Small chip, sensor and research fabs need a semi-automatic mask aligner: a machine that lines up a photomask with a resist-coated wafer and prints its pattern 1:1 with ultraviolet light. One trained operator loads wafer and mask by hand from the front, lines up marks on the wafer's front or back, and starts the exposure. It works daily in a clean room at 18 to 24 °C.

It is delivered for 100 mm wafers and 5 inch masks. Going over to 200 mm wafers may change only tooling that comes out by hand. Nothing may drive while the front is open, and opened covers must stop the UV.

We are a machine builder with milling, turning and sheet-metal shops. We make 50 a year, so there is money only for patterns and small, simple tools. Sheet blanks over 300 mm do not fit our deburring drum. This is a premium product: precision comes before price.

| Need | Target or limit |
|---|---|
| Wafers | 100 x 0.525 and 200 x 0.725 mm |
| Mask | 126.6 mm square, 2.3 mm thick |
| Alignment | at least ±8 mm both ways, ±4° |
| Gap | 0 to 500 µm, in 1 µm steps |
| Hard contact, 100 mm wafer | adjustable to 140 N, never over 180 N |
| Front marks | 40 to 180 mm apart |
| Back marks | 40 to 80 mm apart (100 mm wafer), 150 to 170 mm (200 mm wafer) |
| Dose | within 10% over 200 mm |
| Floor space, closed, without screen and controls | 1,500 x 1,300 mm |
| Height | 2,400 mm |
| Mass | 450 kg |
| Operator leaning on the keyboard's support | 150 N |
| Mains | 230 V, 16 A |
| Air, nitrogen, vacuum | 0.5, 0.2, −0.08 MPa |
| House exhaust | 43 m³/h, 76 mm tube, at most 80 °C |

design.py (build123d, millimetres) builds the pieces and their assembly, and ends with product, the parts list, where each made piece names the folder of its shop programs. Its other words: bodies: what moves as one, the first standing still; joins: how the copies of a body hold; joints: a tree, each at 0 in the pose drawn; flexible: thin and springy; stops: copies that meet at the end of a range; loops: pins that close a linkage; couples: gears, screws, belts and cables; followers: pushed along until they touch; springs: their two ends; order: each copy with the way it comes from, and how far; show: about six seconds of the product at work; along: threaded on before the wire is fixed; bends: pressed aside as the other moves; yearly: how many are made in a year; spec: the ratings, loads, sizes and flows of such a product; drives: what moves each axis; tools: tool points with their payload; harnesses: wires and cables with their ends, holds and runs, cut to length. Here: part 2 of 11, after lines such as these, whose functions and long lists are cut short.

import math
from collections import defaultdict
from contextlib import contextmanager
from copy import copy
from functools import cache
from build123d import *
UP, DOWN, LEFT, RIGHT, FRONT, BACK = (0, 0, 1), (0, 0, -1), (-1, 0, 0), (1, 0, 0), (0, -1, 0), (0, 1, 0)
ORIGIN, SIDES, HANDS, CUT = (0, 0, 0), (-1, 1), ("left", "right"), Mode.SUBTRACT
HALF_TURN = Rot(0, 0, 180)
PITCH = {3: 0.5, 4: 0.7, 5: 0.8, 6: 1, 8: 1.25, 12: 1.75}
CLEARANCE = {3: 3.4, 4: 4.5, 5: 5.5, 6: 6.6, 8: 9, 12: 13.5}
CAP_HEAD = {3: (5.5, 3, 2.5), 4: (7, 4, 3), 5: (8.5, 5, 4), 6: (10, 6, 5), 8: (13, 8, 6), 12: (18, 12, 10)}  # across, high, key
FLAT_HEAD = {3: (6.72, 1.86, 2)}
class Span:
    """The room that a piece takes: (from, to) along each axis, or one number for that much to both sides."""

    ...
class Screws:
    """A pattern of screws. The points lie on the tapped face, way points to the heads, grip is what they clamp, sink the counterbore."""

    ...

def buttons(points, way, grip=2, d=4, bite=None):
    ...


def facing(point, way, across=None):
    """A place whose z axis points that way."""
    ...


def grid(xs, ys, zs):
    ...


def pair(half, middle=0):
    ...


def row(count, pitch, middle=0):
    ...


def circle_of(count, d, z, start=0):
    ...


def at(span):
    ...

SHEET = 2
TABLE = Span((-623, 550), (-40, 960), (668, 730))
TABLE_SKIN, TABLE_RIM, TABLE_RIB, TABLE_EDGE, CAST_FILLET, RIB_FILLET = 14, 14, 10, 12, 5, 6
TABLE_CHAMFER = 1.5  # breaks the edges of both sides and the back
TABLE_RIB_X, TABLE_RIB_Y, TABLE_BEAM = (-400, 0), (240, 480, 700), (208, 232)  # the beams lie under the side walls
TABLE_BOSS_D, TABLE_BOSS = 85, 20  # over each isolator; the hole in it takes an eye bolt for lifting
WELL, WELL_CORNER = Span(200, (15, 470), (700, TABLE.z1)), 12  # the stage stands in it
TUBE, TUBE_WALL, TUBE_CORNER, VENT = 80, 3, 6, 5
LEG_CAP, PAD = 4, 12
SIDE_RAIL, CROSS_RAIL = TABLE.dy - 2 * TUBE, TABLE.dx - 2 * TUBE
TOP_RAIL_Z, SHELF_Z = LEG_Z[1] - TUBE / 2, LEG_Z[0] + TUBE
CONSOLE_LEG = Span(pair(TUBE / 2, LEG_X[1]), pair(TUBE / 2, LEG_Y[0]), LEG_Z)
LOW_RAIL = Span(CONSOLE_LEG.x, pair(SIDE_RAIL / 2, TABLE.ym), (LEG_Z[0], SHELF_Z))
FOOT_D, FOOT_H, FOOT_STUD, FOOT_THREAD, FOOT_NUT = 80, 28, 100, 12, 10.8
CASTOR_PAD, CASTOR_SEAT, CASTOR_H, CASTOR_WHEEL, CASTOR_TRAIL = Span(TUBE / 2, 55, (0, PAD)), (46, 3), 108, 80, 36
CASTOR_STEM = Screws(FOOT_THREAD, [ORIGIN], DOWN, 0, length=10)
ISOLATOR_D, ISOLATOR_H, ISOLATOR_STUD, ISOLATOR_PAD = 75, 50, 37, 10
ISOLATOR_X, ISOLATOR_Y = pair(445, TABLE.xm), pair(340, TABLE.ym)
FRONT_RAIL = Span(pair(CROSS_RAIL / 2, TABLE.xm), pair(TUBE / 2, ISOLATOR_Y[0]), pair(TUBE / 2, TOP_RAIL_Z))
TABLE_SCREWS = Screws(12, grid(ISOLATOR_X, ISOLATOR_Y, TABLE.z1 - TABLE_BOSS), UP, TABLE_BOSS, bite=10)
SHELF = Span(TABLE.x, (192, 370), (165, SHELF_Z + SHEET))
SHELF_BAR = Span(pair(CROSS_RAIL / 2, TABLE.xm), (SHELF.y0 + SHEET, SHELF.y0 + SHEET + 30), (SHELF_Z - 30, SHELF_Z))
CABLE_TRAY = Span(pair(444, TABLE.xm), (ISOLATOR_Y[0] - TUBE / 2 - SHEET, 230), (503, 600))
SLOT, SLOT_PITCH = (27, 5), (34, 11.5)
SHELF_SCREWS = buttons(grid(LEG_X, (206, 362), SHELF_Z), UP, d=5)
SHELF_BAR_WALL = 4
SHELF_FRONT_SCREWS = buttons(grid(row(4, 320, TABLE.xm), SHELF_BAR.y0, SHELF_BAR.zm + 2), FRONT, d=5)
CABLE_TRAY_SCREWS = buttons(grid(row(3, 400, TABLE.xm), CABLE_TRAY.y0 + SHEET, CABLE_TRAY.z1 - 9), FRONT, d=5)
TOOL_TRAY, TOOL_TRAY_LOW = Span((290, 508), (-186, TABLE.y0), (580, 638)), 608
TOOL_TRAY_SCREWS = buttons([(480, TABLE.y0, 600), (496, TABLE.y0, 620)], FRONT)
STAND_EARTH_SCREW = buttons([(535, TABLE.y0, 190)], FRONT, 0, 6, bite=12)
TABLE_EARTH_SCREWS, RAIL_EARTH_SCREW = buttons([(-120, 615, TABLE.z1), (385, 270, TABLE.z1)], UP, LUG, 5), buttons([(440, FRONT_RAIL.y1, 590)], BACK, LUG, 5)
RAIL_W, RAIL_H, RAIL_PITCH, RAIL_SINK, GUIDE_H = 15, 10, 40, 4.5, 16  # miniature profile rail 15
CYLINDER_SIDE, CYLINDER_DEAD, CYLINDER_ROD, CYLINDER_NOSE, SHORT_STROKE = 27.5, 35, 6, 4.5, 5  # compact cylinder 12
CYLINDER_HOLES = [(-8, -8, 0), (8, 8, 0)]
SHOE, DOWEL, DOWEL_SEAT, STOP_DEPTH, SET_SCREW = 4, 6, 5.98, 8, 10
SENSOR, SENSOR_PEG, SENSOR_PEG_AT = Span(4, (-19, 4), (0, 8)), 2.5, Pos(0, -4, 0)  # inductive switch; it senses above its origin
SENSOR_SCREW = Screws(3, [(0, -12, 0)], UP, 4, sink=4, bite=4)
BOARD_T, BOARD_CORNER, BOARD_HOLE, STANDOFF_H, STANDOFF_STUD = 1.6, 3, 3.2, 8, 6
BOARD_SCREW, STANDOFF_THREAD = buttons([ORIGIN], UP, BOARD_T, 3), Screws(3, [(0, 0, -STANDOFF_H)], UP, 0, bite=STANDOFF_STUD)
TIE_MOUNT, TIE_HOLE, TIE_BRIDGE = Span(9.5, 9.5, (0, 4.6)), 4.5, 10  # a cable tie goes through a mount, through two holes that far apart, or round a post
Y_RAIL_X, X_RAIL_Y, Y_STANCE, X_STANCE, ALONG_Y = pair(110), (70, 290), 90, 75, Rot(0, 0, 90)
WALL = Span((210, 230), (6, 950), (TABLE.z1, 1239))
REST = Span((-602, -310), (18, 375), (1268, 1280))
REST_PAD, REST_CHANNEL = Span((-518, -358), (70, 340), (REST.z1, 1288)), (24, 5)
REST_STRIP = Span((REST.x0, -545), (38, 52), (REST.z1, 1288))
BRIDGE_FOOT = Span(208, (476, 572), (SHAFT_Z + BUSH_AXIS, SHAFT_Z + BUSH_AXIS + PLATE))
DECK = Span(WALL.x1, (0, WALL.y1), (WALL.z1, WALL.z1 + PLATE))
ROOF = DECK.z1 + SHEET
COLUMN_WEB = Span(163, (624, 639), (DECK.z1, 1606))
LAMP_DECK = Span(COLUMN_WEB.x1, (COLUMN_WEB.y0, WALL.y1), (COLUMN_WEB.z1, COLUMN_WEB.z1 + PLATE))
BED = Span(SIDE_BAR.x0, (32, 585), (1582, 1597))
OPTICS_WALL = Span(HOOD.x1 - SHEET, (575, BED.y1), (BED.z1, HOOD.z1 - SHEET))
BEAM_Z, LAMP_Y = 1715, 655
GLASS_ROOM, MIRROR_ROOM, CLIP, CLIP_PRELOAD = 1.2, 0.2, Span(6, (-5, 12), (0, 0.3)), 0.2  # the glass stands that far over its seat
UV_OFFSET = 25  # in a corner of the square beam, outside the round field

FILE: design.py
UV_SENSOR, UV_BRACKET = facing((-UV_OFFSET, 352, BEAM_Z - UV_OFFSET), BACK), Span(pair(12, -UV_OFFSET - 5), (350, 370), (BED.z1, BEAM_Z - UV_OFFSET + 7))
UV_BRACKET_SCREWS = buttons(grid(pair(6, UV_BRACKET.xm), 364, BED.z1), UP, d=3)
LAMP_PORT, COLLAR_FLANGE = 40, (56, 1.8)
SHUTTER_STROKE, SHUTTER_PORT = 25, 20
SHUTTER = facing((-52, OPTICS_WALL.y0 - 16, BEAM_Z), RIGHT)
SHUTTER_BRACKET = Span((-15, 16), 28, (0, 10))
SHUTTER_BRACKET_SCREWS = Screws(4, grid(SHUTTER_BRACKET.x1, pair(22.5), SHUTTER_BRACKET.zm), RIGHT, 5.5, sink=4.5)
SHUTTER_SCREWS = Screws(3, CYLINDER_HOLES, DOWN, CYLINDER_DEAD + SHUTTER_STROKE - 4, sink=4, bite=4)
BLADE_SPACER, BLADE_LENGTH = 3, 33  # ceramic keeps the blade's heat from the piston rod
SHUTTER_BLADE = SHUTTER * Pos(0, 0, CYLINDER_NOSE + SHUTTER_STROKE + BLADE_SPACER)
REED_D, REED_LENGTH, REED_AT = 4, 20, (1.5 - CYLINDER_SIDE / 2, 3)  # two round slots in the cylinder's front face
REEDS = [Pos(REED_AT[0], side * REED_AT[1], z - 26) for side, z in zip(SIDES, (-SHUTTER_STROKE, 0))]
BLADE_SCREW = Screws(3, [(0, 0, -BLADE_SPACER)], UP, SHEET + BLADE_SPACER)
COLD = facing((0, LAMP_Y, BEAM_Z), (0, -1, 1))
COLD_MIRROR, COLD_FRAME = Span(30, 30, (-3, 0)), Span(62, 46, (-8, 0))
COLD_CLIPS = [turn * Pos(0, COLD_MIRROR.y0 - 8, 0) for turn in (Location(), HALF_TURN)]
COLD_FRAME_SCREWS = {side: Screws(3, grid(side * COLD_FRAME.x1, pair(25), COLD_FRAME.zm), (side, 0, 0), 5, sink=3) for side in SIDES}
ARC_Z, ARC_TO_VERTEX, FOCAL_SPAN = 2025, 15, 425
LAMP_LENGTH, LAMP_BULB, LAMP_BASE_D, LAMP_STUD = 141, 23, 12.7, 5

# ---------------------------------------------------------------- Sizes: lamp house
PLINTH = Span(105, (628, 707), (LAMP_DECK.z1, 1652))
LAMP_BASE = Span((-115, 205), (587, 765), (PLINTH.z1, 1672))
LAMP_BASE_SCREWS = Screws(6, grid(pair(88), (650, 692), PLINTH.z0), UP, PLINTH.dz + 12, sink=8)
LAMP_HOUSE, LAMP_WALL, FIN = Span(70, (LAMP_BASE.y0, 757), (LAMP_BASE.z1, 1984)), 8, (3, 10, 9)  # fins: thick, high, pitch
LAMP_HOUSE_HOLES = grid(pair(66), (591, 753), 0)
LAMP_HOUSE_SCREWS = Screws(4, LAMP_HOUSE_HOLES, DOWN, LAMP_BASE.dz).on(Pos(0, 0, LAMP_HOUSE.z0))
REFLECTOR_PLATE = Span(LAMP_HOUSE.x1, LAMP_HOUSE.y, (LAMP_HOUSE.z1, 2000))
REFLECTOR_PLATE_SCREWS = Screws(4, LAMP_HOUSE_HOLES, UP, REFLECTOR_PLATE.dz).on(Pos(0, 0, LAMP_HOUSE.z1))
REFLECTOR, REFLECTOR_FLANGE = Pos(0, LAMP_Y, LAMP_HOUSE.z1), Span(57, 57, (-SHEET, 0))
REFLECTOR_SCREWS = Screws(3, grid(pair(48), pair(48), 0), DOWN, SHEET)
LAMP_HOOD, LAMP_HOOD_CORNER, LAMP_HOOD_WALL = Span(LAMP_HOUSE.x1, (LAMP_HOUSE.y0, 723), (REFLECTOR_PLATE.z1, 2122)), 16, 7
LAMP_LID = Span(LAMP_HOOD.x1, LAMP_HOOD.y, (LAMP_HOOD.z1, 2136))
LAMP_CARRIER = Span(LAMP_HOOD.x1, pair(18, LAMP_Y), (LAMP_HOOD.z1, 2130))  # the lid clamps it; with the lid off, the cathode's plug is pulled and it lifts out with the lamp
CARRIER_PIN, CARRIER_PIN_SEAT = (12, 3), 2.98
CARRIER_PINS = grid(pair(LAMP_HOOD.x1 - LAMP_HOOD_WALL / 2), LAMP_Y, LAMP_HOOD.z1 - CARRIER_PIN[0] / 2)
LAMP_HOOD_HOLES = grid(pair(66), pair(46, LAMP_Y), 0)
LAMP_HOOD_SCREWS = Screws(3, LAMP_HOOD_HOLES, DOWN, 11.5, sink=4.5).on(Pos(0, 0, LAMP_HOOD.z0))
LAMP_LID_SCREWS = Screws(3, LAMP_HOOD_HOLES[1:3], UP, LAMP_LID.dz, bite=4).on(Pos(0, 0, LAMP_HOOD.z1))
LAMP_VENTS = [Span((LAMP_HOOD.x0, LAMP_HOOD.x0 + LAMP_HOOD_WALL), pair(11, y), (2012, 2032)) for y in row(3, 30, LAMP_Y)]
LAMP_HASP = Span(13, (LAMP_HOUSE.y0 - 3, LAMP_HOUSE.y0), (1983, 2011))
LAMP_HASP_SCREWS = buttons(grid(pair(6.5), LAMP_HOUSE.y0, 1990) + [(0, LAMP_HOUSE.y0, 2005)], FRONT, LAMP_HASP.dy, bite=5)
LAMP_SWITCH = Span(30, (LAMP_HOOD.y0 + LAMP_HOOD_WALL, 604), (2001, 2019))
LAMP_SWITCH_HOLES = grid(pair(24), LAMP_SWITCH.y0, 2005)
LAMP_SWITCH_SCREWS = buttons(LAMP_SWITCH_HOLES, FRONT, LAMP_HOOD_WALL, 3)
LAMP_HATCH = Span(LAMP_HOUSE.x1, (LAMP_HOUSE.y0 - SHEET, LAMP_HOUSE.y0), (1887, 1971))
LAMP_HATCH_SCREWS = buttons(grid(pair(65), LAMP_HOUSE.y0, LAMP_HATCH.zm), FRONT)
COVER_SWITCH, COVER_PLUNGER = Span((0, 10), 8, (-28, 0)), (4, 12)  # hatch and lid each press one in; either stops the lamp supply
HATCH_SWITCH = facing((LAMP_HOUSE.x0 + LAMP_WALL, LAMP_HATCH.y1 + COVER_PLUNGER[1], 1905), FRONT, RIGHT)
LID_SWITCH = facing((LAMP_HOOD.x1 - LAMP_HOOD_WALL, 630, LAMP_LID.z0 - COVER_PLUNGER[1]), UP, LEFT)
COVER_SWITCH_HOLES = grid(0, 0, pair(6, COVER_SWITCH.zm))
HATCH_SWITCH_SCREWS, LID_SWITCH_SCREWS = (Screws(3, COVER_SWITCH_HOLES, LEFT, wall - 3.2, sink=3.2).on(place) for wall, place in ((LAMP_WALL, HATCH_SWITCH), (LAMP_HOOD_WALL, LID_SWITCH)))
INLET_BAFFLE = Span((-57, 45), (690, LAMP_HOUSE.y1 - LAMP_WALL), (LAMP_BASE.z1 + 22, LAMP_BASE.z1 + 42))  # a roof over the air inlet keeps light and splinters in
INLET_BAFFLE_SCREWS = Screws(3, grid((-4 * FIN[2], 3 * FIN[2]), INLET_BAFFLE.y1, INLET_BAFFLE.z1 - 7), BACK, LAMP_WALL, bite=4)
VENT_BAFFLE, VENT_BAFFLE_T, BAFFLE_FOOT = Span((-58, -44), pair(47, LAMP_Y), (LAMP_HOOD.z0, 2042)), 1, 12  # it stands between the vents and the arc
VENT_BAFFLE_SCREWS = buttons(grid(-50, pair((VENT_BAFFLE.dy - BAFFLE_FOOT) / 2, LAMP_Y), VENT_BAFFLE.z0), UP, VENT_BAFFLE_T, 3)
SOCKET_SPRING = {"wire": 0.8, "outer": 6.5, "active_coils": 4, "free_length": 13, "fitted_length": 9}  # the socket hangs on three sprung screws, which set the arc 2 each way
LAMP_SOCKET = Pos(0, LAMP_Y, LAMP_CARRIER.z0 - SOCKET_SPRING["fitted_length"])
SOCKET_D, SOCKET_H, LAMP_NUT = 36, LAMP_SOCKET.position.Z - ARC_Z - LAMP_LENGTH / 2, (12, 6)
SOCKET_HOLES = circle_of(3, 24, 0)
SOCKET_SCREWS = Screws(4, SOCKET_HOLES, UP, LAMP_CARRIER.z1 - LAMP_SOCKET.position.Z)
HEAT_SINK = Span(26, pair(25, LAMP_Y + 5), (1660, 1678))
HEAT_SINK_SCREWS = Screws(3, grid(0, pair(15, HEAT_SINK.ym), HEAT_SINK.z0), DOWN, 4, sink=4, bite=4)
IGNITER_COVER = Span((-138, LAMP_HOUSE.x0 - 0.5), (590, 758), (1816, 1998))
IGNITER = Span((-132, LAMP_HOUSE.x0), (598, IGNITER_COVER.y1 - SHEET), (1820, 1980))
IGNITER_TOWER, BUSHING_D = Span((-90, IGNITER.x1), pair(35, LAMP_Y), (IGNITER.z1, 1995)), 7
ANODE_BUSHING, *HOOD_BUSHINGS = (-48, LAMP_Y, 1951), (-60, LAMP_Y - 25, 1991), (-62, LAMP_Y + 28, 1991)  # their tips; the cut-out's and the cathode's enter the hood
HATCH_BUSHING = (HOOD_BUSHINGS[0][0], 680, HATCH_SWITCH.position.Z)
LEAD_POST, LEAD_POST_D, LEAD_POST_EYE, HV_LEAD_D = facing((-38, LAMP_HOOD.y1 - LAMP_HOOD_WALL, 2060), FRONT, UP), 9, 16, 3.6  # it holds the cathode's lead off the hood
LEAD_POST_STUD = Screws(4, [ORIGIN], UP, 0)
# The lamp supply opens a throttled valve while the lamp burns and cools. A drilling in the base feeds two pipes, and each blows 15 l/min on one of the lamp's bases from 20 mm
COOLING_PORT, FLOW_LEAD_AT = facing((54, LAMP_BASE.y1, 1660), BACK, DOWN), (128, 675, 0)
COOLING_VALVE, COOLING_INLET, COOLING_LEAD = Span((-36, 10), 7.5, (4, 26)), (20, 0, 15), (-26, 0, 26)
COOLING_ENTRIES = [(COOLING_PORT.position.X, LAMP_BASE.y1 + y, 0) for y in (COOLING_INLET[2], 45)]
PIPE_D, PIPE_WALL, PIPE_BEND, PIPE_SEAT, NOZZLE_R, BASE_MIDDLE = 4, 0.5, 12, (4.1, 8), 26, 59
PIPE_FEET = {name: Vector(COOLING_PORT.position.X, y, LAMP_BASE.z1 - PIPE_SEAT[1]) for name, y in (("Anode pipe", 728), ("Cathode pipe", 697))}
PIPE_AIMS = {name: Vector(0, LAMP_Y, z) - foot for (name, foot), z in zip(PIPE_FEET.items(), pair(BASE_MIDDLE, ARC_Z))}
PIPE_LEGS = {name: (aim.Z, round(math.hypot(aim.X, aim.Y) - NOZZLE_R)) for name, aim in PIPE_AIMS.items()}
IGNITER_SCREWS = Screws(4, grid(IGNITER.x1, (612, 735), (1850, 1965)), LEFT, 6, sink=IGNITER.dx - 6)
IGNITER_COVER_HOLES = grid(-100, IGNITER.y1, (1870, 1940))
IGNITER_COVER_SCREWS = buttons(IGNITER_COVER_HOLES, BACK)
LAMP_PLUG, ROUND_PLUG, PLUG_SPIGOT = Span(9, 24, (-72, 0)), 40, (14, 12)
IGNITER_PLUGS = {name: Pos(x, y, IGNITER.z0) for name, x, y in (("Lamp plug", -116, 690), ("Ignition plug", -90, 655), ("Cut-out plug", -119, 734))}
PLUG_NOTCH = Span((IGNITER_COVER.x0 + 10, IGNITER_COVER.x1), (625, 744), (IGNITER_COVER.z0, IGNITER_COVER.z0 + SHEET))
DUCT_FOOT = Span((106, LAMP_BASE.x1), (LAMP_BASE.y0, 725), (LAMP_BASE.z1, LAMP_BASE.z1 + 3))
DUCT = Span((110, 200), (590, 700), (DUCT_FOOT.z1, 2096))
DUCT_SCREWS = Screws(5, grid(pair(30, DUCT.xm), 714, DUCT_FOOT.z0), UP, DUCT_FOOT.dz)
FLOW_SWITCH = Span((115, 163), (DUCT.y0 + SHEET, 618), (2008, 2094))
FLOW_SWITCH_HOLES = [(120, FLOW_SWITCH.y0, 2015), (158, FLOW_SWITCH.y0, 2087)]
FLOW_SWITCH_SCREWS = buttons(FLOW_SWITCH_HOLES, FRONT)
SPIGOT_D, SPIGOT_WALL, SPIGOT_LENGTH = 76, 1.5, 39.5
SPIGOTS = [facing((DUCT.x0, DUCT.ym, 1880), LEFT), facing((DUCT.xm, DUCT.y1, 2030), BACK)]

# ---------------------------------------------------------------- Sizes: light shield and guard
SHIELD = Span(158, (17, 328), (DECK.z1, BED.z0 - 1))
SHIELD_SIDE_LINE = [(130, DECK.z1 + 1), (SHIELD.x1 - 1, DECK.z1 + 1), (119, SHIELD.z1)]
SHIELD_BACK_LINE = [(298, DECK.z1 + 1), (SHIELD.y1 - 1, DECK.z1 + 1), (287, SHIELD.z1)]
SHIELD_LEAN = 3
SHIELD_FACE = Pos(0, SHIELD.y0, SHIELD.z0) * Rot(90 - SHIELD_LEAN, 0, 0)
SHIELD_SCREWS = buttons(grid(pair(138), 70, DECK.z1) + grid(pair(80), 306, DECK.z1), UP)
SHIELD_BLOCK = Span((130, 153), 20, (ROOF, 1300))
SHIELD_BLOCKS = [Pos(0, 258, 0) * turn for turn in (HALF_TURN, Location())]
SHIELD_BLOCK_SCREW = Screws(5, [(137, 0, DECK.z1)], UP, 42, sink=7)
SHIELD_TAPER = math.degrees(math.atan2(SHIELD_SIDE_LINE[1][0] - SHIELD_SIDE_LINE[2][0], SHIELD.dz - 1))
SHIELD_WALL = Pos(SHIELD.x1 - 1, 0, DECK.z1 + 1) * Rot(0, -SHIELD_TAPER, 0) * Pos(-1, 0, 0)
SHIELD_SIDE_SCREWS = buttons(grid(0, pair(11), 39), RIGHT, d=3, bite=4).on(SHIELD_WALL)
SILL = Span(148, (12, 32), (DECK.z1, 1274))
SILL_SCREWS = Screws(4, grid(pair(60), 25, SILL.z0), UP, 18, sink=5)
DOOR_OUTLINE = [(-155, 23), (155, 23), (120, 329), (-120, 329)]
DOOR_HANDLE = Pos(0, 270, SHEET)
DOOR_SWITCH = Span((82, 132), (4, SILL.y0), (1254, 1270))
DOOR_LEAD = (DOOR_SWITCH.x1 - 10, DOOR_SWITCH.ym, DOOR_SWITCH.z0)
DOOR_SWITCH_SCREWS = Screws(3, grid((88, 104), SILL.y0, DOOR_SWITCH.zm), FRONT, 5, sink=3)
GUARD = Span(253, (-38, 0), (1029, 1243))
GUARD_SWITCH = Pos(WALL.xm, WALL.y0, 1205) * Rot(0, -90, 0) * Pos(-DOOR_SWITCH.xm, -DOOR_SWITCH.y1, -DOOR_SWITCH.zm)
SWITCH_MAGNET = Span(18, 6, (0, 7))
DOOR_MAGNET, GUARD_MAGNET = SHIELD_FACE * facing((DOOR_SWITCH.xm, 32, 0), DOWN), facing((GUARD.x1 - SHEET, -8, 1205), LEFT, UP)
CATCH, CATCHES = Span(20, (0, 13), (-12, 0)), [Pos(x, 34.3, BED.z0) for x in pair(90)]
CATCH_SCREWS = Screws(3, grid(pair(14), CATCH.ym, 0), DOWN, 7, sink=5)
GUARD_WINDOW = Span(215, (GUARD.y0, GUARD.y0 + SHEET), (1062, 1204))
GUARD_PEG, GUARD_PEG_AT = (10, 30), facing((GUARD.x1, -26, 1115), RIGHT)  # the guard is lifted by it
PANE = Span(228, (GUARD_WINDOW.y1, GUARD_WINDOW.y1 + 3), (1050, 1216))
GUARD_SWING, HINGE_Y, HINGE_Z, HINGE_D, HINGE_W = 180, -13, 1262, 22, 50
HINGES = [Pos(x, HINGE_Y, HINGE_Z) for x in pair(175)]
FIXED_LEAF, MOVING_LEAF = Span(HINGE_W / 2, (0, 28), pair(3, DECK.z1 + 3 - HINGE_Z)), Span(HINGE_W / 2, (-21, 4), pair(3, GUARD.z1 + 3 - HINGE_Z))
FIXED_LEAF_SCREWS = Screws(4, grid(pair(17), 22, FIXED_LEAF.z0), UP, FIXED_LEAF.dz)
MOVING_LEAF_SCREWS = buttons(grid(pair(17), -16, MOVING_LEAF.z0), UP, MOVING_LEAF.dz, bite=4)
KEEPER_X, KEEPER_Z, KEEPER_H, MAGNET = pair(171), 1230, 4, (20, 5)
MAGNET_POST = Span(12, (18, 42), (DECK.z1, 1312))
MAGNET_SEAT = facing((0, 2 * HINGE_Y - GUARD.y0 + KEEPER_H, 2 * HINGE_Z - KEEPER_Z), BACK)
MAGNET_POST_SCREW = Screws(5, [(0, 32, DECK.z1)], UP, MAGNET_POST.dz)
BUMPER = Span((208, GUARD.x1 + 2), (GUARD.y0 - 2, -1), (GUARD.z0 - 8, GUARD.z0 + 5))
BUMPER_DRAFT = 4  # on both ends, where the slit's blade shuts on the cavity

# ---------------------------------------------------------------- Sizes: cabinet
CABINET = Span(TABLE.x, (0, 955), (TABLE.z1, DECK.z1))
FLANGE, SHOULDER_R, CORNER_R = 26, 30, 50
FOOT_LINE, TOP_LINE = CABINET.z0 + 1, CABINET.z1 - 1  # middle planes of the flanges
BAY_X, NOTCH_X, NOTCH_Z = 229, 251, 960
LEFT_SIDE = Span((CABINET.x0, -568), (SHEET + 0.5, CABINET.y1), CABINET.z)
LEFT_FRONT = Span((CABINET.x0, -BAY_X), (0, FLANGE), CABINET.z)
RIGHT_FRONT = Span((BAY_X, CABINET.x1), (0, 70), CABINET.z)
RIGHT_SIDE = Span((CABINET.x1 - 35, CABINET.x1), (RIGHT_FRONT.y1 + 1, CABINET.y1), CABINET.z)
MEDIA_PANEL = Span((CABINET.x0 + SHEET + 0.5, -WALL.x1 - 1), (CABINET.y1 - FLANGE, CABINET.y1), CABINET.z)
SERVICE_PANEL = Span((WALL.x1 + 1, CABINET.x1 - SHEET - 0.5), (905, 905 + FLANGE), CABINET.z)
RIBBED_PANEL, RIB_GROOVES = Span(WALL.x1, (WALL.y1, CABINET.y1), (CABINET.z0 + 1, CABINET.z1)), row(41, 10)
RIBBED_PANEL_SCREWS = buttons(grid(pair(WALL.xm), WALL.y1, (770, 1210)), BACK, RIBBED_PANEL.dy)
LEFT_TOP = Span((-592, -SHIELD.x1 - 1), (SHEET, CABINET.y1), (CABINET.z1, ROOF))
RIGHT_TOP = Span((SHIELD.x1 + 1, CABINET.x1), LEFT_TOP.y, LEFT_TOP.z)
MIDDLE_TOP = Span(SHIELD.x1, (SHIELD.y1 + 1, COLUMN_WEB.y0 - 1), LEFT_TOP.z)
PANEL_FOOT_SCREWS = {name: buttons(grid(x, y, TABLE.z1), UP) for name, x, y in (
    ("Left front", (-540, -260), 17), ("Right front", (270, 460), 17), ("Media panel", (-550, -270), 938), ("Service panel", (290, 480), 922))}
PANEL_RAIL = Span((-25, 0), 340, (0, 15))  # the side panels are screwed to it from outside, and slide out from under the tops
PANEL_RAILS = [Pos(x, 490, TABLE.z1) * turn for x, turn in ((CABINET.x0 + SHEET, HALF_TURN), (CABINET.x1 - SHEET, Location()))]
PANEL_RAIL_SCREWS = Screws(4, grid(-17, pair(290), 0), UP, PANEL_RAIL.dz, bite=5)
SIDE_SCREWS = buttons(grid(0, pair(325), 9), RIGHT)
EARTH_TAB, EARTH_POST, EARTH_BAR = Span(3.15, 0.4, (10, 14)), (8, 10), Span(20, 7, (0, 10))  # each rear panel's earth strap plugs onto a tab
EARTH_TABS = {"Earth bar": facing((-582, CABINET.y1 - SHEET, 857), FRONT), "Earth post": facing((500, SERVICE_PANEL.y0, 915), FRONT)}
EARTH_BAR_HOLES = grid(pair(12.5), 0, 0)
EARTH_BAR_SCREWS, EARTH_POST_SCREW = Screws(5, EARTH_BAR_HOLES, DOWN, SHEET).on(EARTH_TABS["Earth bar"]), buttons([ORIGIN], DOWN).on(EARTH_TABS["Earth post"])
MEDIA_SLOT, MEDIA_SPARE_HOLES = 14, {8: [(-557, 875)], 5.5: [(-545, 891), (-442, 816)]}
SERVICE_SPARE_HOLES = grid(277, SERVICE_PANEL.y0, (742, 912))
LEFT_TOP_SCREWS = buttons(grid(-578, (460, 920), CABINET.z1) + grid(-423, (17, 938), CABINET.z1) + grid(-190, (307, 800), CABINET.z1), UP)
RIGHT_TOP_SCREWS = buttons(grid(523, (84, 500, 860), CABINET.z1) + grid(361, (18, 922), CABINET.z1) + grid(190, (307, 800), CABINET.z1), UP)
MIDDLE_TOP_SCREWS = buttons(grid(pair(60), (350, 480), CABINET.z1), UP)
SWITCH_X, SWITCH_Z, PILOT_Z = (-565, -517), 970, 1016
SWITCHES = [facing((x, 0, SWITCH_Z), FRONT) for x in SWITCH_X]
PILOTS = [facing((x, 0, PILOT_Z), FRONT) for x in SWITCH_X]
STOP_BUTTON, STOP_COLLAR, DATA_PORT = facing((-432, 0, SWITCH_Z), FRONT), Span(28, 52, (0, 44)), facing((-566, 0, 786), FRONT)
SWITCH_THREAD, PILOT_THREAD, BULKHEAD_THREAD, GLAND_THREAD, PORT_THREAD = (22, 1.5), (8, 0.75), (14, 1), (20, 1.5), (10, 1)
PANEL_NUT, MEDIA_FITTING, BULKHEAD_LENGTH, SOCKET_LENGTH, FUSE_LENGTH = 3, 30, 20, 20, 35
SELECTOR_LENGTH, STOP_LENGTH, PILOT_LENGTH, DATA_PORT_LENGTH, MAIN_SWITCH_LENGTH = 45, 47, 25, 25, 60  # behind the panel's face
BLANK_COVER = Span((-309, -254), (-SHEET, 0), (762, 852))
BLANK_COVER_SCREWS = buttons(grid(pair(20, BLANK_COVER.xm), 0, pair(36, BLANK_COVER.zm)), FRONT, d=3, bite=4)
MEDIA_X, MEDIA_Z = (-508, -471), dict(zip(("exhaust", "vacuum", "nitrogen", "air"), row(4, 30, 807)))
MEDIA_PORTS = [facing(p, BACK) for p in grid(MEDIA_X, CABINET.y1, list(MEDIA_Z.values()))]
MEDIA_BLOCK = Span(pair(42, sum(MEDIA_X) / 2), (CABINET.y1 - SHEET - 40, CABINET.y1 - SHEET), (744, 870))  # each medium runs through it, past two take-off ports
MEDIA_MOUTHS = {name: [facing((x, MEDIA_BLOCK.y0 + 11, z), way, FRONT) for x, way in zip(MEDIA_BLOCK.x, (LEFT, RIGHT))] for name, z in MEDIA_Z.items()}
SERVICE_Y = SERVICE_PANEL.y0 + SHEET
SERVICE_PORTS = [facing(p, BACK) for p in grid(249, SERVICE_Y, [752] + row(4, 44.5, 1020))]
FAN, FAN_BORE, FAN_HOLES = Span(46, 46, (-25 - SHEET, -SHEET)), 88, grid(pair(41.25), pair(41.25), -SHEET)
FANS = [facing((x, SERVICE_Y, 1173), BACK) for x in (387, 497)]
FAN_SCREWS = buttons(FAN_HOLES, UP, 2 * SHEET)
SERVICE_SOCKETS = {"Interlock socket": ((30, 14), [(287, 1217), (287, 1183)]), "Serial socket": ((21, 14), [(287, 1148), (287, 1114)]), "Network socket": ((15, 20), [(247, 1218)]),
                   "USB socket": ((22, 20), [(247, 1147)])}  # cut-out, places
D_SUBS, JACK_POST = ("Interlock socket", "Serial socket"), 4
MAINS_OUTLETS, OUTLET_INSERT, OUTLET_FLANGE = [facing((x, SERVICE_Y, 1091), BACK) for x in (469, 409)], 21, Span(14, 20, (0, 3))  # rectangular connector size 3A (21.21): cut-out 22 square, two M3 30 apart
OUTLET_SCREWS = buttons(grid(0, pair(15), 0), UP, OUTLET_FLANGE.dz, 3, bite=3)
FUSE_D, FUSE_HOLDERS = 16, [facing(p, BACK) for p in grid((517, 367), SERVICE_Y, 1091)]
MAIN_SWITCH = facing((-404, CABINET.y1, 805), BACK)
MAINS_BOX = Span((332, 512), (SERVICE_Y, 952), (738, 807))
MAINS_GLAND = facing((MAINS_BOX.x0, 928, 786), LEFT)
MAINS_TERMINAL, MAINS_TERMINAL_AT = Span(6, 12, (-SOCKET_LENGTH, 30)), facing((420, SERVICE_Y, MAINS_GLAND.position.Z), BACK)
MAINS_STANDOFFS = [facing((x, SERVICE_Y, MAINS_BOX.zm), BACK) for x in (362, 498)]
MAINS_STANDOFF = MAINS_BOX.dy - SHEET
MAINS_INNER_SCREW, MAINS_OUTER_SCREW = buttons([ORIGIN], DOWN), buttons([(0, 0, MAINS_STANDOFF)], UP)
REST_POSTS = grid((-560, -326), (72, 335), ROOF)
REST_SCREWS = Screws(4, REST_POSTS, UP, 40, sink=11, bite=4)
REST_BAR_SCREWS = Screws(4, grid(row(3, 130, REST.xm), REST.y0 + 5, REST.z1), UP, 8, sink=4)
REST_PAD_SCREWS = Screws(3, [(REST_PAD.xm + 50 * side, REST_PAD.ym + 90 * side, REST.z1) for side in SIDES] + grid(pair(18, REST_STRIP.xm), REST_STRIP.ym, REST.z1), DOWN, 8, sink=4, bite=4)
REST_FRONT_SCREW = Screws(4, [(REST.xm + 30, REST.y0, REST.zm)], FRONT, 0, bite=12)
DESK_PLATE = Span((-590, -270), (555, 850), (ROOF, ROOF + SHEET))
DESK, DESK_SLOPE, DESK_FACE = Span((-575, -285), (590, 765), (DESK_PLATE.z1, 1392)), 48, (1, 183)  # toe and cheeks stay 0.9 over the plate, so that the desk seats on its flange
DESK_PLACE = Pos(DESK.xm, DESK.y0, DESK.z0 + 1.5) * Rot(DESK_SLOPE, 0, 0)
DESK_BACK_Y, DESK_OPENING = 738, Span(pair(130, DESK.xm), (635, 735), (CABINET.z1, DESK.z0))
# Air, nitrogen, air tube, hard contact, front port, seal and contact vacuum. Hard contact is set to 160 N at most: 0.02 MPa under a 100 mm wafer, 0.005 under a 200 mm one.
REGULATORS, REGULATOR_LENGTH = 3 * ["Regulator"] + ["Fine regulator"] + 2 * ["Regulator"] + ["Vacuum regulator"], 36
REGULATOR_PORTS = [facing((x, 0, -REGULATOR_LENGTH), DOWN) for x in pair(7)]
DESK_SCREWS = buttons(grid(pair(110, DESK.xm), 755, ROOF), UP, 2 * SHEET)
DESK_PLATE_SCREWS = buttons(grid(pair(152, DESK.xm), 705, ROOF), UP)
*KNOBS, DESK_PLUG = [DESK_PLACE * Pos(x, y, 0) for y in (134, 46) for x in row(4, 75)]
KNOB_D, KNOB_H, KNOB_LIFT, KNOB_SHAFT, KNOB_BORE = 36, 22, 6, 6, 15
KNOB_INDEX = Span(0.5, (9, KNOB_D / 2), (KNOB_H - 0.4, KNOB_H))
KNOB_SET_SCREW = facing((0, KNOB_SHAFT / 2, 7), BACK)

# ---------------------------------------------------------------- Sizes: electrics and valves
DIN_RAIL = Span(140, 17.5, (0, 7.5))  # top-hat rail 35 x 7.5
DIN_RAILS = [Pos(x, y, TABLE.z1) for x, y in ((0, 660), (0, 860), (375, 705))]
DIN_RAIL_SCREWS = buttons(grid(pair(125), 0, 0), UP, 1)
POLE_PITCH, TIER_Z = 5, (TABLE.z1 + 22, TABLE.z1 + 42)  # mains run in the lower tier of the ducts, 24 V in the upper

TERMINAL_BLOCK = (4 * POLE_PITCH, 47.7, 42, 33, 31.5)
RAIL_UNITS = {  # width, height, depth, nose, shoulder; the middles along each rail
    "Fuse block": ((4 * POLE_PITCH, 60, 56, 40, 31.5), {0: [-80]}), "Earth block": (TERMINAL_BLOCK, {0: [-40]}), "Terminal block": (TERMINAL_BLOCK, {0: (-60, -20, 0)}),
    "Breaker": ((35.6, 85, 68, 45, 44), {0: [27.8]}), "Mains filter": ((50, 90, 45, 64, 25), {0: [70.6]}),
    "Safety relay": ((22.5, 100, 115, 80, 95), {1: row(2, 22.5, -87.5)}), "Contactor": ((45, 85, 97, 51, 68), {1: [-42.5]}), "Controller": ((130, 100, 70, 60, 55), {1: [45]}),
    "Power supply": ((85, 125, 128, 110, 115), {2: [52.5]}), "End stop": ((8, 44, 30, 30, 22), {0: (-94, 99.6), 1: pair(114), 2: (6, 99)})}
WIRE_DUCT, LONG_DUCT, CROSS_DUCT, DUCT_SLOT, DUCT_PITCH, DUCT_SILL = (40, 60), 440, 300, 10, 20, 12
DUCT_X, LONG_DUCT_Y, FRONT_DUCT_Y, REAR_DUCT_Y = 172, 710, 560, 760
LONG_DUCTS = [Pos(x, LONG_DUCT_Y, TABLE.z1) * ALONG_Y for x in pair(DUCT_X)]
CROSS_DUCTS = [Pos(0, y, TABLE.z1) for y in (FRONT_DUCT_Y, REAR_DUCT_Y)]
DUCT_MOUTHS = [Span(WALL.x1, pair(WIRE_DUCT[0] / 2, y), (TABLE.z1 + DUCT_SILL, TABLE.z1 + WIRE_DUCT[1])) for y in (FRONT_DUCT_Y, REAR_DUCT_Y)]  # through the long ducts and the walls
WIRE_DUCT_SCREWS = buttons(grid(pair(110), 0, 0), UP)
LAMP_SUPPLY = Span((282, 512), (290, 600), (TABLE.z1, 860))
COMPUTER = Span((-570, -330), (260, 480), (TABLE.z1, 810))
UNIT_EAR = 16
UNIT_SCREWS = {unit: buttons(grid(pair(unit.dx / 2 - 20, unit.xm), pair((unit.dy - UNIT_EAR) / 2, unit.ym), TABLE.z1), UP, d=5) for unit in (LAMP_SUPPLY, COMPUTER)}
MANIFOLD = Span((-565, -275), (620, 670), (TABLE.z1, 770))
MANIFOLD_SCREWS = Screws(5, grid(pair(135, MANIFOLD.xm), pair(18, MANIFOLD.ym), TABLE.z1), UP, 23, sink=17)
VALVE, VALVES = Span(7.5, 21, (0, 42)), [Pos(x, MANIFOLD.ym, MANIFOLD.z1) for x in row(15, 16, MANIFOLD.xm)]
VALVE_SCREWS = Screws(3, grid(0, pair(17), 0), UP, 11)
# Valves 1 to 6 switch air: shutter, holder clamps on and off, brakes on and off, air tube. Valves 7 to 9 switch nitrogen: hard contact, both front ports, and the chuck's seal.
# Valves 10 to 15 switch vacuum: chuck seat, two mask ports, chuck, drawer and contact room. A gallery has its mouth in an end of the block and serves these valves.
# Valves 7 and 13 share the chuck's line, so they have no exhaust: a puff of nitrogen frees the wafer.
GALLERY_D, DRILLING_D, VALVE_PORT = 6.5, 2.8, (4.5, 8)
GALLERIES = {name: (facing((x, MANIFOLD.ym + side * VALVE_PORT[1], MANIFOLD.z0 + z), LEFT if x == MANIFOLD.x0 else RIGHT, hose), valves) for name, x, side, z, hose, valves in (
    ("air", MANIFOLD.x0, -1, 27, UP, VALVES[:6]), ("nitrogen", MANIFOLD.x0, -1, 10, BACK, VALVES[6:9]), ("vacuum", MANIFOLD.x1, -1, 27, UP, VALVES[9:]),
    ("exhaust", MANIFOLD.x1, 1, 10, UP, VALVES[:6] + VALVES[7:12] + VALVES[13:]))}
REGULATED = ("air", "nitrogen")
OUTLETS = [facing((valve.position.X, MANIFOLD.y0, MANIFOLD.z0 + 18.5), FRONT) for valve in VALVES]
OUTLET_HOSES = {2: 2, 3: 2, 4: 3, 5: 3, 8: 2, 13: 2}  # the valves that feed more than one hose
GAUGE_PORTS = [facing((x, MANIFOLD.y0, OUTLETS[0].position.Z), FRONT) for x in pair(125, MANIFOLD.xm)]  # the air tube's and the contact room's lines pass here behind their regulators
SENSED_PORTS = GAUGE_PORTS[:1] + [OUTLETS[k - 1] for k in (2, 10, 11, 13)] + GAUGE_PORTS[1:]  # air tube, clamping air, chuck seat, mask, wafer or hard contact, contact room
PRESSURE_SENSOR, PRESSURE_SENSORS = (10, 14), [port * facing((0, 0, -MANIFOLD.dy), DOWN) for port in SENSED_PORTS]
LACING_ROD, LACING_ROD_H, LACING_ROD_THREAD = Pos(MANIFOLD.xm - 8, 678, TABLE.z1), 380, Screws(8, [ORIGIN], UP, 0, bite=10)  # the regulators' hoses are tied to it
MOTOR_BOARD, MOTOR_BOARD_HOLES = Span(80, 50, (0, BOARD_T)), [Pos(p) for p in grid(pair(47), pair(45), 0)]  # four axes each
MOTOR_BOARDS = [facing((WALL.x1 + STANDOFF_H, 440, z), RIGHT) for z in (1020, 1160)] + [Pos(0, 548, BRIDGE_FOOT.z1 + STANDOFF_H)]
CHANNEL_X, CHANNEL_Y, BUS_PITCH, BOARD_SOCKET_H = (-63, -31, 31, 63), 42, 11, 9
MOTOR_SOCKETS = {"J1": (-72, -12), "J2": (BUS_PITCH - 72, -12), "J30": (15, -CHANNEL_Y),
                 **{f"J{tens}{k}": (x, y) for tens, y in ((1, CHANNEL_Y), (2, -CHANNEL_Y)) for k, x in enumerate(CHANNEL_X, 1)},
                 **{f"J3{k}": p[:2] for k, p in enumerate(grid(pair(10), (CHANNEL_Y, CHANNEL_Y - 12), 0), 1)}}
VALVE_BOARD, VALVE_BOARD_HOLES = Span(130, 35, (0, BOARD_T)), [Pos(p) for p in grid(row(3, 96, 8), pair(30), 0)]
VALVE_BOARD_PLACE = Pos(MANIFOLD.xm, 720, TABLE.z1 + STANDOFF_H)
VALVE_SOCKETS = {"J1": (-122, 14), **{f"J{k}": (valve.position.X - MANIFOLD.xm, -21) for k, valve in enumerate(VALVES, 11)}, **{f"J{k}": (x, 21) for k, x in enumerate(row(4, 12, 99), 31)}}

# ---------------------------------------------------------------- Sizes: console
POLE_AT, POLE_D, POLE_WALL, POLE_Z = (584, 5), 35, 3, (465, 1714)
POLE = Pos(*POLE_AT, 0)
POLE_CLAMP, POLE_CLAMPS = Span((TABLE.x1 - POLE_AT[0], 26), 33, (0, 55)), [POLE * Pos(0, 0, z) for z in (470, 600)]
POLE_CLAMP_SCREWS = Screws(6, grid(POLE_CLAMP.x0, pair(25), POLE_CLAMP.zm), RIGHT, 24, sink=36, bite=6)
POLE_SET_SCREW = facing((POLE_D / 2, 0, POLE_CLAMP.zm), RIGHT)
COLLAR_D, COLLAR_H, HUB_H, ARM_Z, ARM_D = 60, 22, 78, 1045, 40
LOWER_ARM, UPPER_ARM, ARM_RISE = 300, 460, 141
ARM_ANGLES, ARM_RANGES = (-22, -106, 55), ((-10, 45), (-15, 45), (-25, 40))
SHOULDER = POLE * Pos(0, 0, ARM_Z) * Rot(0, 0, ARM_ANGLES[0])
ELBOW = SHOULDER * Pos(LOWER_ARM, 0, HUB_H) * Rot(0, 0, ARM_ANGLES[1])
WRIST = ELBOW * Pos(UPPER_ARM, 0, ARM_RISE + HUB_H / 2) * Rot(0, 0, ARM_ANGLES[2])
CONSOLE = WRIST * Pos(0, -115, HUB_H / 2)  # the middle of the screen
SCREEN_TILT, SCREEN, PICTURE = 7, Span(272, (0, 45), 163), Span(242, (0, 4), 133)
TOUCH_GLASS = Span(PICTURE.x1 - GLASS_ROOM, (1, PICTURE.y1), PICTURE.z1 - GLASS_ROOM)
MONITOR = Rot(-SCREEN_TILT, 0, 0)
SCREEN_BAY = Span(200, (SCREEN.y1, SCREEN.y1 + 16), (68, 125))  # its sockets face down
VESA_HOLES, VESA_DEPTH = grid(pair(50), SCREEN.y1, pair(50)), 10  # VESA 100
HANGER_T, HANGER_W, VESA_PLATE, VESA_T = 8, 38, 60, 4
VESA_SCREWS = Screws(4, VESA_HOLES, BACK, HANGER_T + VESA_T).on(MONITOR)
KEY_TRAY = Span((-246, 256), (-288, -76), (-284, -276))
KEY_TRAY_SCREWS = Screws(5, grid(0, (-110, -190), KEY_TRAY.z0), DOWN, HANGER_T, length=14)
HANGER_TIP, KEY_TRAY_FRONT_SCREW = -281, buttons([(KEY_TRAY.xm, -269, KEY_TRAY.z0)], UP, KEY_TRAY.dz, 5, bite=4)
KEYBOARD, KEYBOARD_PLACE, KEY_PITCH = Span(141, 66, (0, 20)), Pos(-100, -182, KEY_TRAY.z1), 18
TRACKBALL_PLACE, BALL_D, BALL_AT = Pos(104, -186, KEY_TRAY.z1) * Rot(0, 0, 18), 40, (0, 38, 32)
JOYSTICK, JOYSTICK_PLACE, JOYSTICK_FLUTES = Span(33, (-78, 30), (0, 30)), Pos(212, -195, KEY_TRAY.z1), 16
SPINE_D, SPINE_BORE, SPINE_RIB = 44, 25, 22
SPINE_WAY = [(645, POLE_AT[1], 790), (650, 3, 673), (669, 0, 557), (707, 5, 450), (713, 15, 360), (658, 45, 318), (579, 82, 365), (490, 108, 475), (385, 115, CABLE_TRAY.z0 + 32)]


# ---------------------------------------------------------------- Features
def about(span):
    """Inside this, sizes count from the machine's planes, and the piece grows about its own origin."""
    return Locations(at(span).inverse())


def outline_face(points):
    """A face through corners (u, v) or (u, v, radius)."""
    with BuildSketch() as sketch:
        with BuildLine():
            Polyline(*[p[:2] for p in points], close=True)
        make_face()
        for u, v, radius in (p for p in points if len(p) > 2 and p[2]):
            fillet(sketch.vertices().sort_by_distance((u, v, 0))[0], radius)
    return sketch.face()


def prism(axis, points, ends, mode=Mode.ADD):
    """An outline extruded along an axis. Its corners are (y, z) along X, (x, z) along Y and (x, y) along Z."""
    plane, way = {"X": (Plane.YZ.offset(ends[0]), RIGHT), "Y": (Plane.XZ.offset(-ends[0]), BACK), "Z": (Plane.XY.offset(ends[0]), UP)}[axis]
    add(Solid.extrude(plane * outline_face(points), Vector(way) * (ends[1] - ends[0])), mode=mode)


def block(span, radius=0, axis="Z", mode=Mode.ADD):
    """A box, with its edges along one axis rounded."""
    (u0, u1), (v0, v1), ends = {"X": (span.y, span.z, span.x), "Y": (span.x, span.z, span.y), "Z": (span.x, span.y, span.z)}[axis]
    if radius:
        prism(axis, [(u0, v0, radius), (u1, v0, radius), (u1, v1, radius), (u0, v1, radius)], ends, mode)
    else:
        blocks([span], mode)


def blocks(spans, mode=Mode.ADD):
    add([Solid.make_box(*s.size, Plane((s.x0, s.y0, s.z0))) for s in spans], mode=mode)


def pocket(span, radius=0, axis="Z"):
    block(span, radius, axis, CUT)


def rod(d, ends, places=(ORIGIN,), way=UP, mode=Mode.ADD):
    """Cylinders from one end to the other, measured from each point that way, or along each place's z axis."""
    places = [p if isinstance(p, Location) else facing(p, way) for p in places]
    add([Solid.make_cylinder(d / 2, ends[1] - ends[0], Plane(p * Pos(0, 0, ends[0]))) for p in places], mode=mode)


def bore(d, ends, places=(ORIGIN,), way=UP):
    rod(d, ends, places, way, CUT)


def turned(profile, mode=Mode.ADD):
    """A profile of (diameter, z) or (diameter, z, radius), revolved about z."""
    add(Solid.revolve(Plane.XZ * outline_face([(d / 2, *rest) for d, *rest in profile]), 360, Axis.Z), mode=mode)


def hexagon(flats, ends, mode=Mode.ADD):
    prism("Z", [p[:2] for p in circle_of(6, flats / math.cos(math.pi / 6), 0)], ends, mode)


def beside(line, distance):
    """The line that runs that far to the left of this one."""
    points = [Vector(*p[:2]) for p in line]
    normals = [Vector(UP).cross(b - a).normalized() for a, b in zip(points, points[1:])]
    return [tuple(p + (a + b) * (distance / (1 + a.dot(b))))[:2] for p, a, b in zip(points, normals[:1] + normals, normals + normals[-1:])]


def fold(axis, line, ends, t=SHEET, mode=Mode.ADD):
    """Sheet bent along a middle line; the inside radius is its thickness unless a corner gives one."""
    points = [Vector(*p[:2]) for p in line]
    turns = [0] + [math.copysign(1, (b - a).cross(c - b).Z) for a, b, c in zip(points, points[1:], points[2:])] + [0]
    left, right = ([(*p, abs(turn) * ((*corner, t)[2] + t * (turn != side))) for p, corner, turn in zip(beside(line, side * t / 2), line, turns)] for side in (1, -1))
    prism(axis, left + right[::-1], ends, mode)


def pan(length, width, height, front=True):
    """A sheet on z = 0 with its edges folded up and its corners closed; the edge at -y may stay flat."""
    x, y, mid, bend = length / 2, width / 2, SHEET / 2, 2 * SHEET
    near = -y + bend + 1 if front else -y
    fold("Y", [(mid - x, height), (mid - x, mid), (x - mid, mid), (x - mid, height)], (near, y - bend - 1))
    fold("X", ([(mid - y, height), (mid - y, mid)] if front else [(-y, mid)]) + [(y - mid, mid), (y - mid, height)], pair(x - bend - 1))
    blocks([Span((side * x, side * (x - SHEET)), y, (bend + 1, height)) for side in SIDES])
    blocks([Span(x - SHEET - 0.3, (side * y, side * (y - SHEET)), (bend + 1, height)) for side in SIDES[not front:]])


def tube(span, axis, wall=TUBE_WALL, corner=TUBE_CORNER):
    """Rectangular tube along an axis."""
    block(span, corner, axis)
    pocket(Span(*[a if name == axis else (a[0] + wall, a[1] - wall) for name, a in zip("XYZ", (span.x, span.y, span.z))]), corner - wall, axis)


def clear(*patterns):
    """Clearance holes and counterbores for these screws."""
    for screws in patterns:
        bore(CLEARANCE[screws.d], (0, screws.grip), screws.seats)
        if screws.sink:
            bore(CAP_HEAD[screws.d][0] + 1, (screws.grip, screws.grip + screws.sink), screws.seats)


def countersink(screws):
    across, high, _ = FLAT_HEAD[screws.d]
    add([Solid.make_cone(screws.d / 2, across / 2, high, Plane(seat * Pos(0, 0, screws.grip - high))) for seat in screws.seats], mode=CUT)


def tap(*patterns, through=0):
    """Tapped holes for these screws: the thread runs two pitches past the tip and the drill two further, or right through a plate that thick."""
    for screws in patterns:
        pitch = PITCH[screws.d]
        depth = through or screws.length - screws.grip + 2 * pitch
        bore(screws.d, (-depth, 0), screws.seats)
        if not through:
            bore(screws.d - pitch, (-depth - 2 * pitch, -depth), screws.seats)


def tap_port(size, places):
    """Tapped ports for fittings."""
    d, pitch, length = size
    bore(d, (-length - 2 * pitch, 0), places)
    bore(round(d - pitch, 1), (-length - 4 * pitch, 0), places)


def seat_dowels(places, length=STOP_DEPTH):
    bore(DOWEL_SEAT, (-0.5, length), places)


def seat_sensors(places):
    tap(SENSOR_SCREW.on(*places))
    bore(SENSOR_PEG, (-3, 0), [place * SENSOR_PEG_AT for place in places])


def standoffs(holes, *boards):
    return STANDOFF_THREAD.on(*holes).on(*boards)


TIE_BRIDGES, SOCKETS = defaultdict(list), defaultdict(dict)  # by piece; the harnesses fill them in


def tie_bridges(name, thickness):
    """Two holes through a plate for each cable tie on it."""
    bore(TIE_HOLE, (-thickness, 0), [place * Pos(0, y, 0) for place in TIE_BRIDGES[name] for y in pair(TIE_BRIDGE / 2)])


def sockets(name):
    """The mouths of a bought unit's sockets and terminals."""
    add([Solid.make_box(wide, high, deep, Plane(place * Pos(-wide / 2, -high / 2, -deep))) for place, (wide, high, deep) in SOCKETS[name].values()], mode=CUT)
    for place, (_, high, deep) in SOCKETS[name].values():
        if high > 8:  # the middle pin of a mains inlet or a D-sub
            rod(high / 4, (-deep, 0), [place])


def slots(places):
    """Round-ended slots through a sheet, along each place's x axis."""
    with BuildSketch(mode=Mode.PRIVATE) as sketch:
        SlotOverall(*SLOT)
    slot = Solid.extrude(sketch.sketch_local.face(), (0, 0, SHEET))
    add([slot.moved(place) for place in places], mode=CUT)


def rail_screws(length, every=1):
    return Screws(3, grid(row(length // RAIL_PITCH, RAIL_PITCH)[::every], 0, 0), UP, RAIL_H - RAIL_SINK, sink=RAIL_SINK)


def other_hand(piece):
    with BuildPart() as part:
        add(piece.mirror(Plane.YZ))
    return part.part


def across(span):
    """The place of a right-hand piece's fellow on the left."""
    return Pos(-span.xm, span.ym, span.z0)


# ---------------------------------------------------------------- Stand and table
def make_leg():
    with BuildPart() as part, about(CONSOLE_LEG):
        tube(CONSOLE_LEG, "Z")
    return part.part


def make_console_leg():
    with BuildPart() as part, about(CONSOLE_LEG):
        tube(CONSOLE_LEG, "Z")
        tap(TOOL_TRAY_SCREWS, STAND_EARTH_SCREW, POLE_CLAMP_SCREWS.on(*POLE_CLAMPS), through=TUBE_WALL)
    return part.part


def make_low_rail():
    with BuildPart() as part, about(LOW_RAIL):
        tube(LOW_RAIL, "Y")
        tap(SHELF_SCREWS)
    return part.part


def make_top_rail():
    with BuildPart() as part:
        tube(Span(TUBE / 2, SIDE_RAIL / 2, TUBE / 2), "Y")
        bore(VENT, (0, TUBE / 2), way=DOWN)  # lets the air out in welding
    return part.part


def make_cross_rail():
    with BuildPart() as part, about(FRONT_RAIL):
        tube(FRONT_RAIL, "X")
        bore(14, (0, TUBE / 2), grid(ISOLATOR_X, FRONT_RAIL.ym, FRONT_RAIL.zm))
        tap(CABLE_TRAY_SCREWS, RAIL_EARTH_SCREW)
    return part.part


def make_leg_cap():
    with BuildPart() as part:
        block(Span(TUBE / 2, TUBE / 2, (0, LEG_CAP)), TUBE_CORNER)
    return part.part


def make_tapped_pad(thickness):
    with BuildPart() as part:
        block(Span(TUBE / 2, TUBE / 2, (0, thickness)), TUBE_CORNER)
        bore(FOOT_THREAD, (0, thickness))
    return part.part


def make_foot_pad():
    return make_tapped_pad(PAD)


def make_isolator_pad():
    return make_tapped_pad(ISOLATOR_PAD)


def make_castor_pad():
    with BuildPart() as part:
        block(CASTOR_PAD, TUBE_CORNER)
        tap(CASTOR_STEM, through=PAD)
    return part.part


def make_shelf_bar():
    with BuildPart() as part, about(SHELF_BAR):
        tube(SHELF_BAR, "X", SHELF_BAR_WALL, 2 * SHELF_BAR_WALL)
        tap(SHELF_FRONT_SCREWS)
    return part.part


def slot_field(length, middle, lines):
    """Staggered slots: the middle of each along x and across it."""
    count = int(length // SLOT_PITCH[0])
    return [(x, line) for k, line in enumerate(lines) for x in row(count - k % 2, SLOT_PITCH[0], middle)]


def make_shelf():
    with BuildPart() as part, about(SHELF):
        fold("X", [(SHELF.y0 + 1, SHELF.z0), (SHELF.y0 + 1, SHELF_Z + 1), (SHELF.y1, SHELF_Z + 1)], pair(CROSS_RAIL / 2 - 2, TABLE.xm))
        block(Span(SHELF.x, (SHELF.y0 + 6, SHELF.y1), (SHELF_Z, SHELF.z1)))
        slots([Pos(x, y, SHELF_Z) for x, y in slot_field(SHELF.dx - 10, SHELF.xm, row(13, SLOT_PITCH[1], 284))])
        slots([facing((x, SHELF.y0, z), BACK) for x, z in slot_field(CROSS_RAIL - 10, SHELF.xm, row(2, SLOT_PITCH[1], 178))])
        clear(SHELF_SCREWS, SHELF_FRONT_SCREWS)
    return part.part


def make_cable_tray():
    t = CABLE_TRAY
    with BuildPart() as part, about(t):
        fold("X", [(t.y0 + 1, t.z1), (t.y0 + 1, t.z0 + 1), (t.y1 - 1, t.z0 + 1), (t.y1 - 1, t.z0 + 50)], t.x)
        slots([facing((x, t.y0, z), BACK) for x, z in slot_field(t.dx, t.xm, row(4, SLOT_PITCH[1], t.z0 + 28))])
        tie_bridges("Cable tray", SHEET)
        clear(CABLE_TRAY_SCREWS)
    return part.part


def make_tool_tray():
    tray = TOOL_TRAY
    with BuildPart() as part:
        pan(*tray.size)
        with about(tray):
            prism("Y", [(tray.x0, TOOL_TRAY_LOW), (tray.x0 + SHEET, TOOL_TRAY_LOW), (tray.x1 - 50, tray.z1), (tray.x0, tray.z1)], tray.y, CUT)
            clear(TOOL_TRAY_SCREWS)
    return part.part


def bays(ends, ribs):
    """The gaps between a casting's rim and its ribs."""
    edges = sorted([ends[0] + TABLE_RIM, ends[1] - TABLE_RIM, *(v for rib in ribs for v in rib)])
    return list(zip(edges[::2], edges[1::2]))


def table_casting():
    """The ribbed plate, before it is machined."""
    beams, cells = [(side * TABLE_BEAM[0], side * TABLE_BEAM[1]) for side in SIDES], []
    for x in bays(TABLE.x, beams + [pair(TABLE_RIB / 2, x) for x in TABLE_RIB_X]):
        for y in bays(TABLE.y, [pair(TABLE_RIB / 2, y) for y in TABLE_RIB_Y]):
            cell = Span(x, y, (TABLE.z0 - 2 * CAST_FILLET, (WELL.z0 if abs(sum(x)) < WELL.dx and y[0] < WELL.y1 else TABLE.z1) - TABLE_SKIN))
            box = Solid.make_box(*cell.size, Plane((cell.x0, cell.y0, cell.z0)))
            cells.append(box.fillet(CAST_FILLET, box.edges().group_by(Axis.Z)[-1]) & box.fillet(RIB_FILLET, box.edges().filter_by(Axis.Z)))
    with BuildPart() as part, about(TABLE):
        prism("X", [(TABLE.y0, TABLE.z0, 4), (TABLE.y1, TABLE.z0), (TABLE.y1, TABLE.z1), (TABLE.y0, TABLE.z1, TABLE_EDGE)], TABLE.x)
        chamfer(part.faces().filter_by(Axis.X).edges(), TABLE_CHAMFER)
        for side, z in zip(SIDES, TABLE.z):
            prism("X", [(TABLE.y1 - TABLE_CHAMFER, z), (TABLE.y1, z), (TABLE.y1, z - side * TABLE_CHAMFER)], TABLE.x, CUT)
        add(cells, mode=CUT)
        rod(TABLE_BOSS_D, (0, TABLE_BOSS), TABLE_SCREWS.seats)
        pocket(WELL, WELL_CORNER)
    return part.part
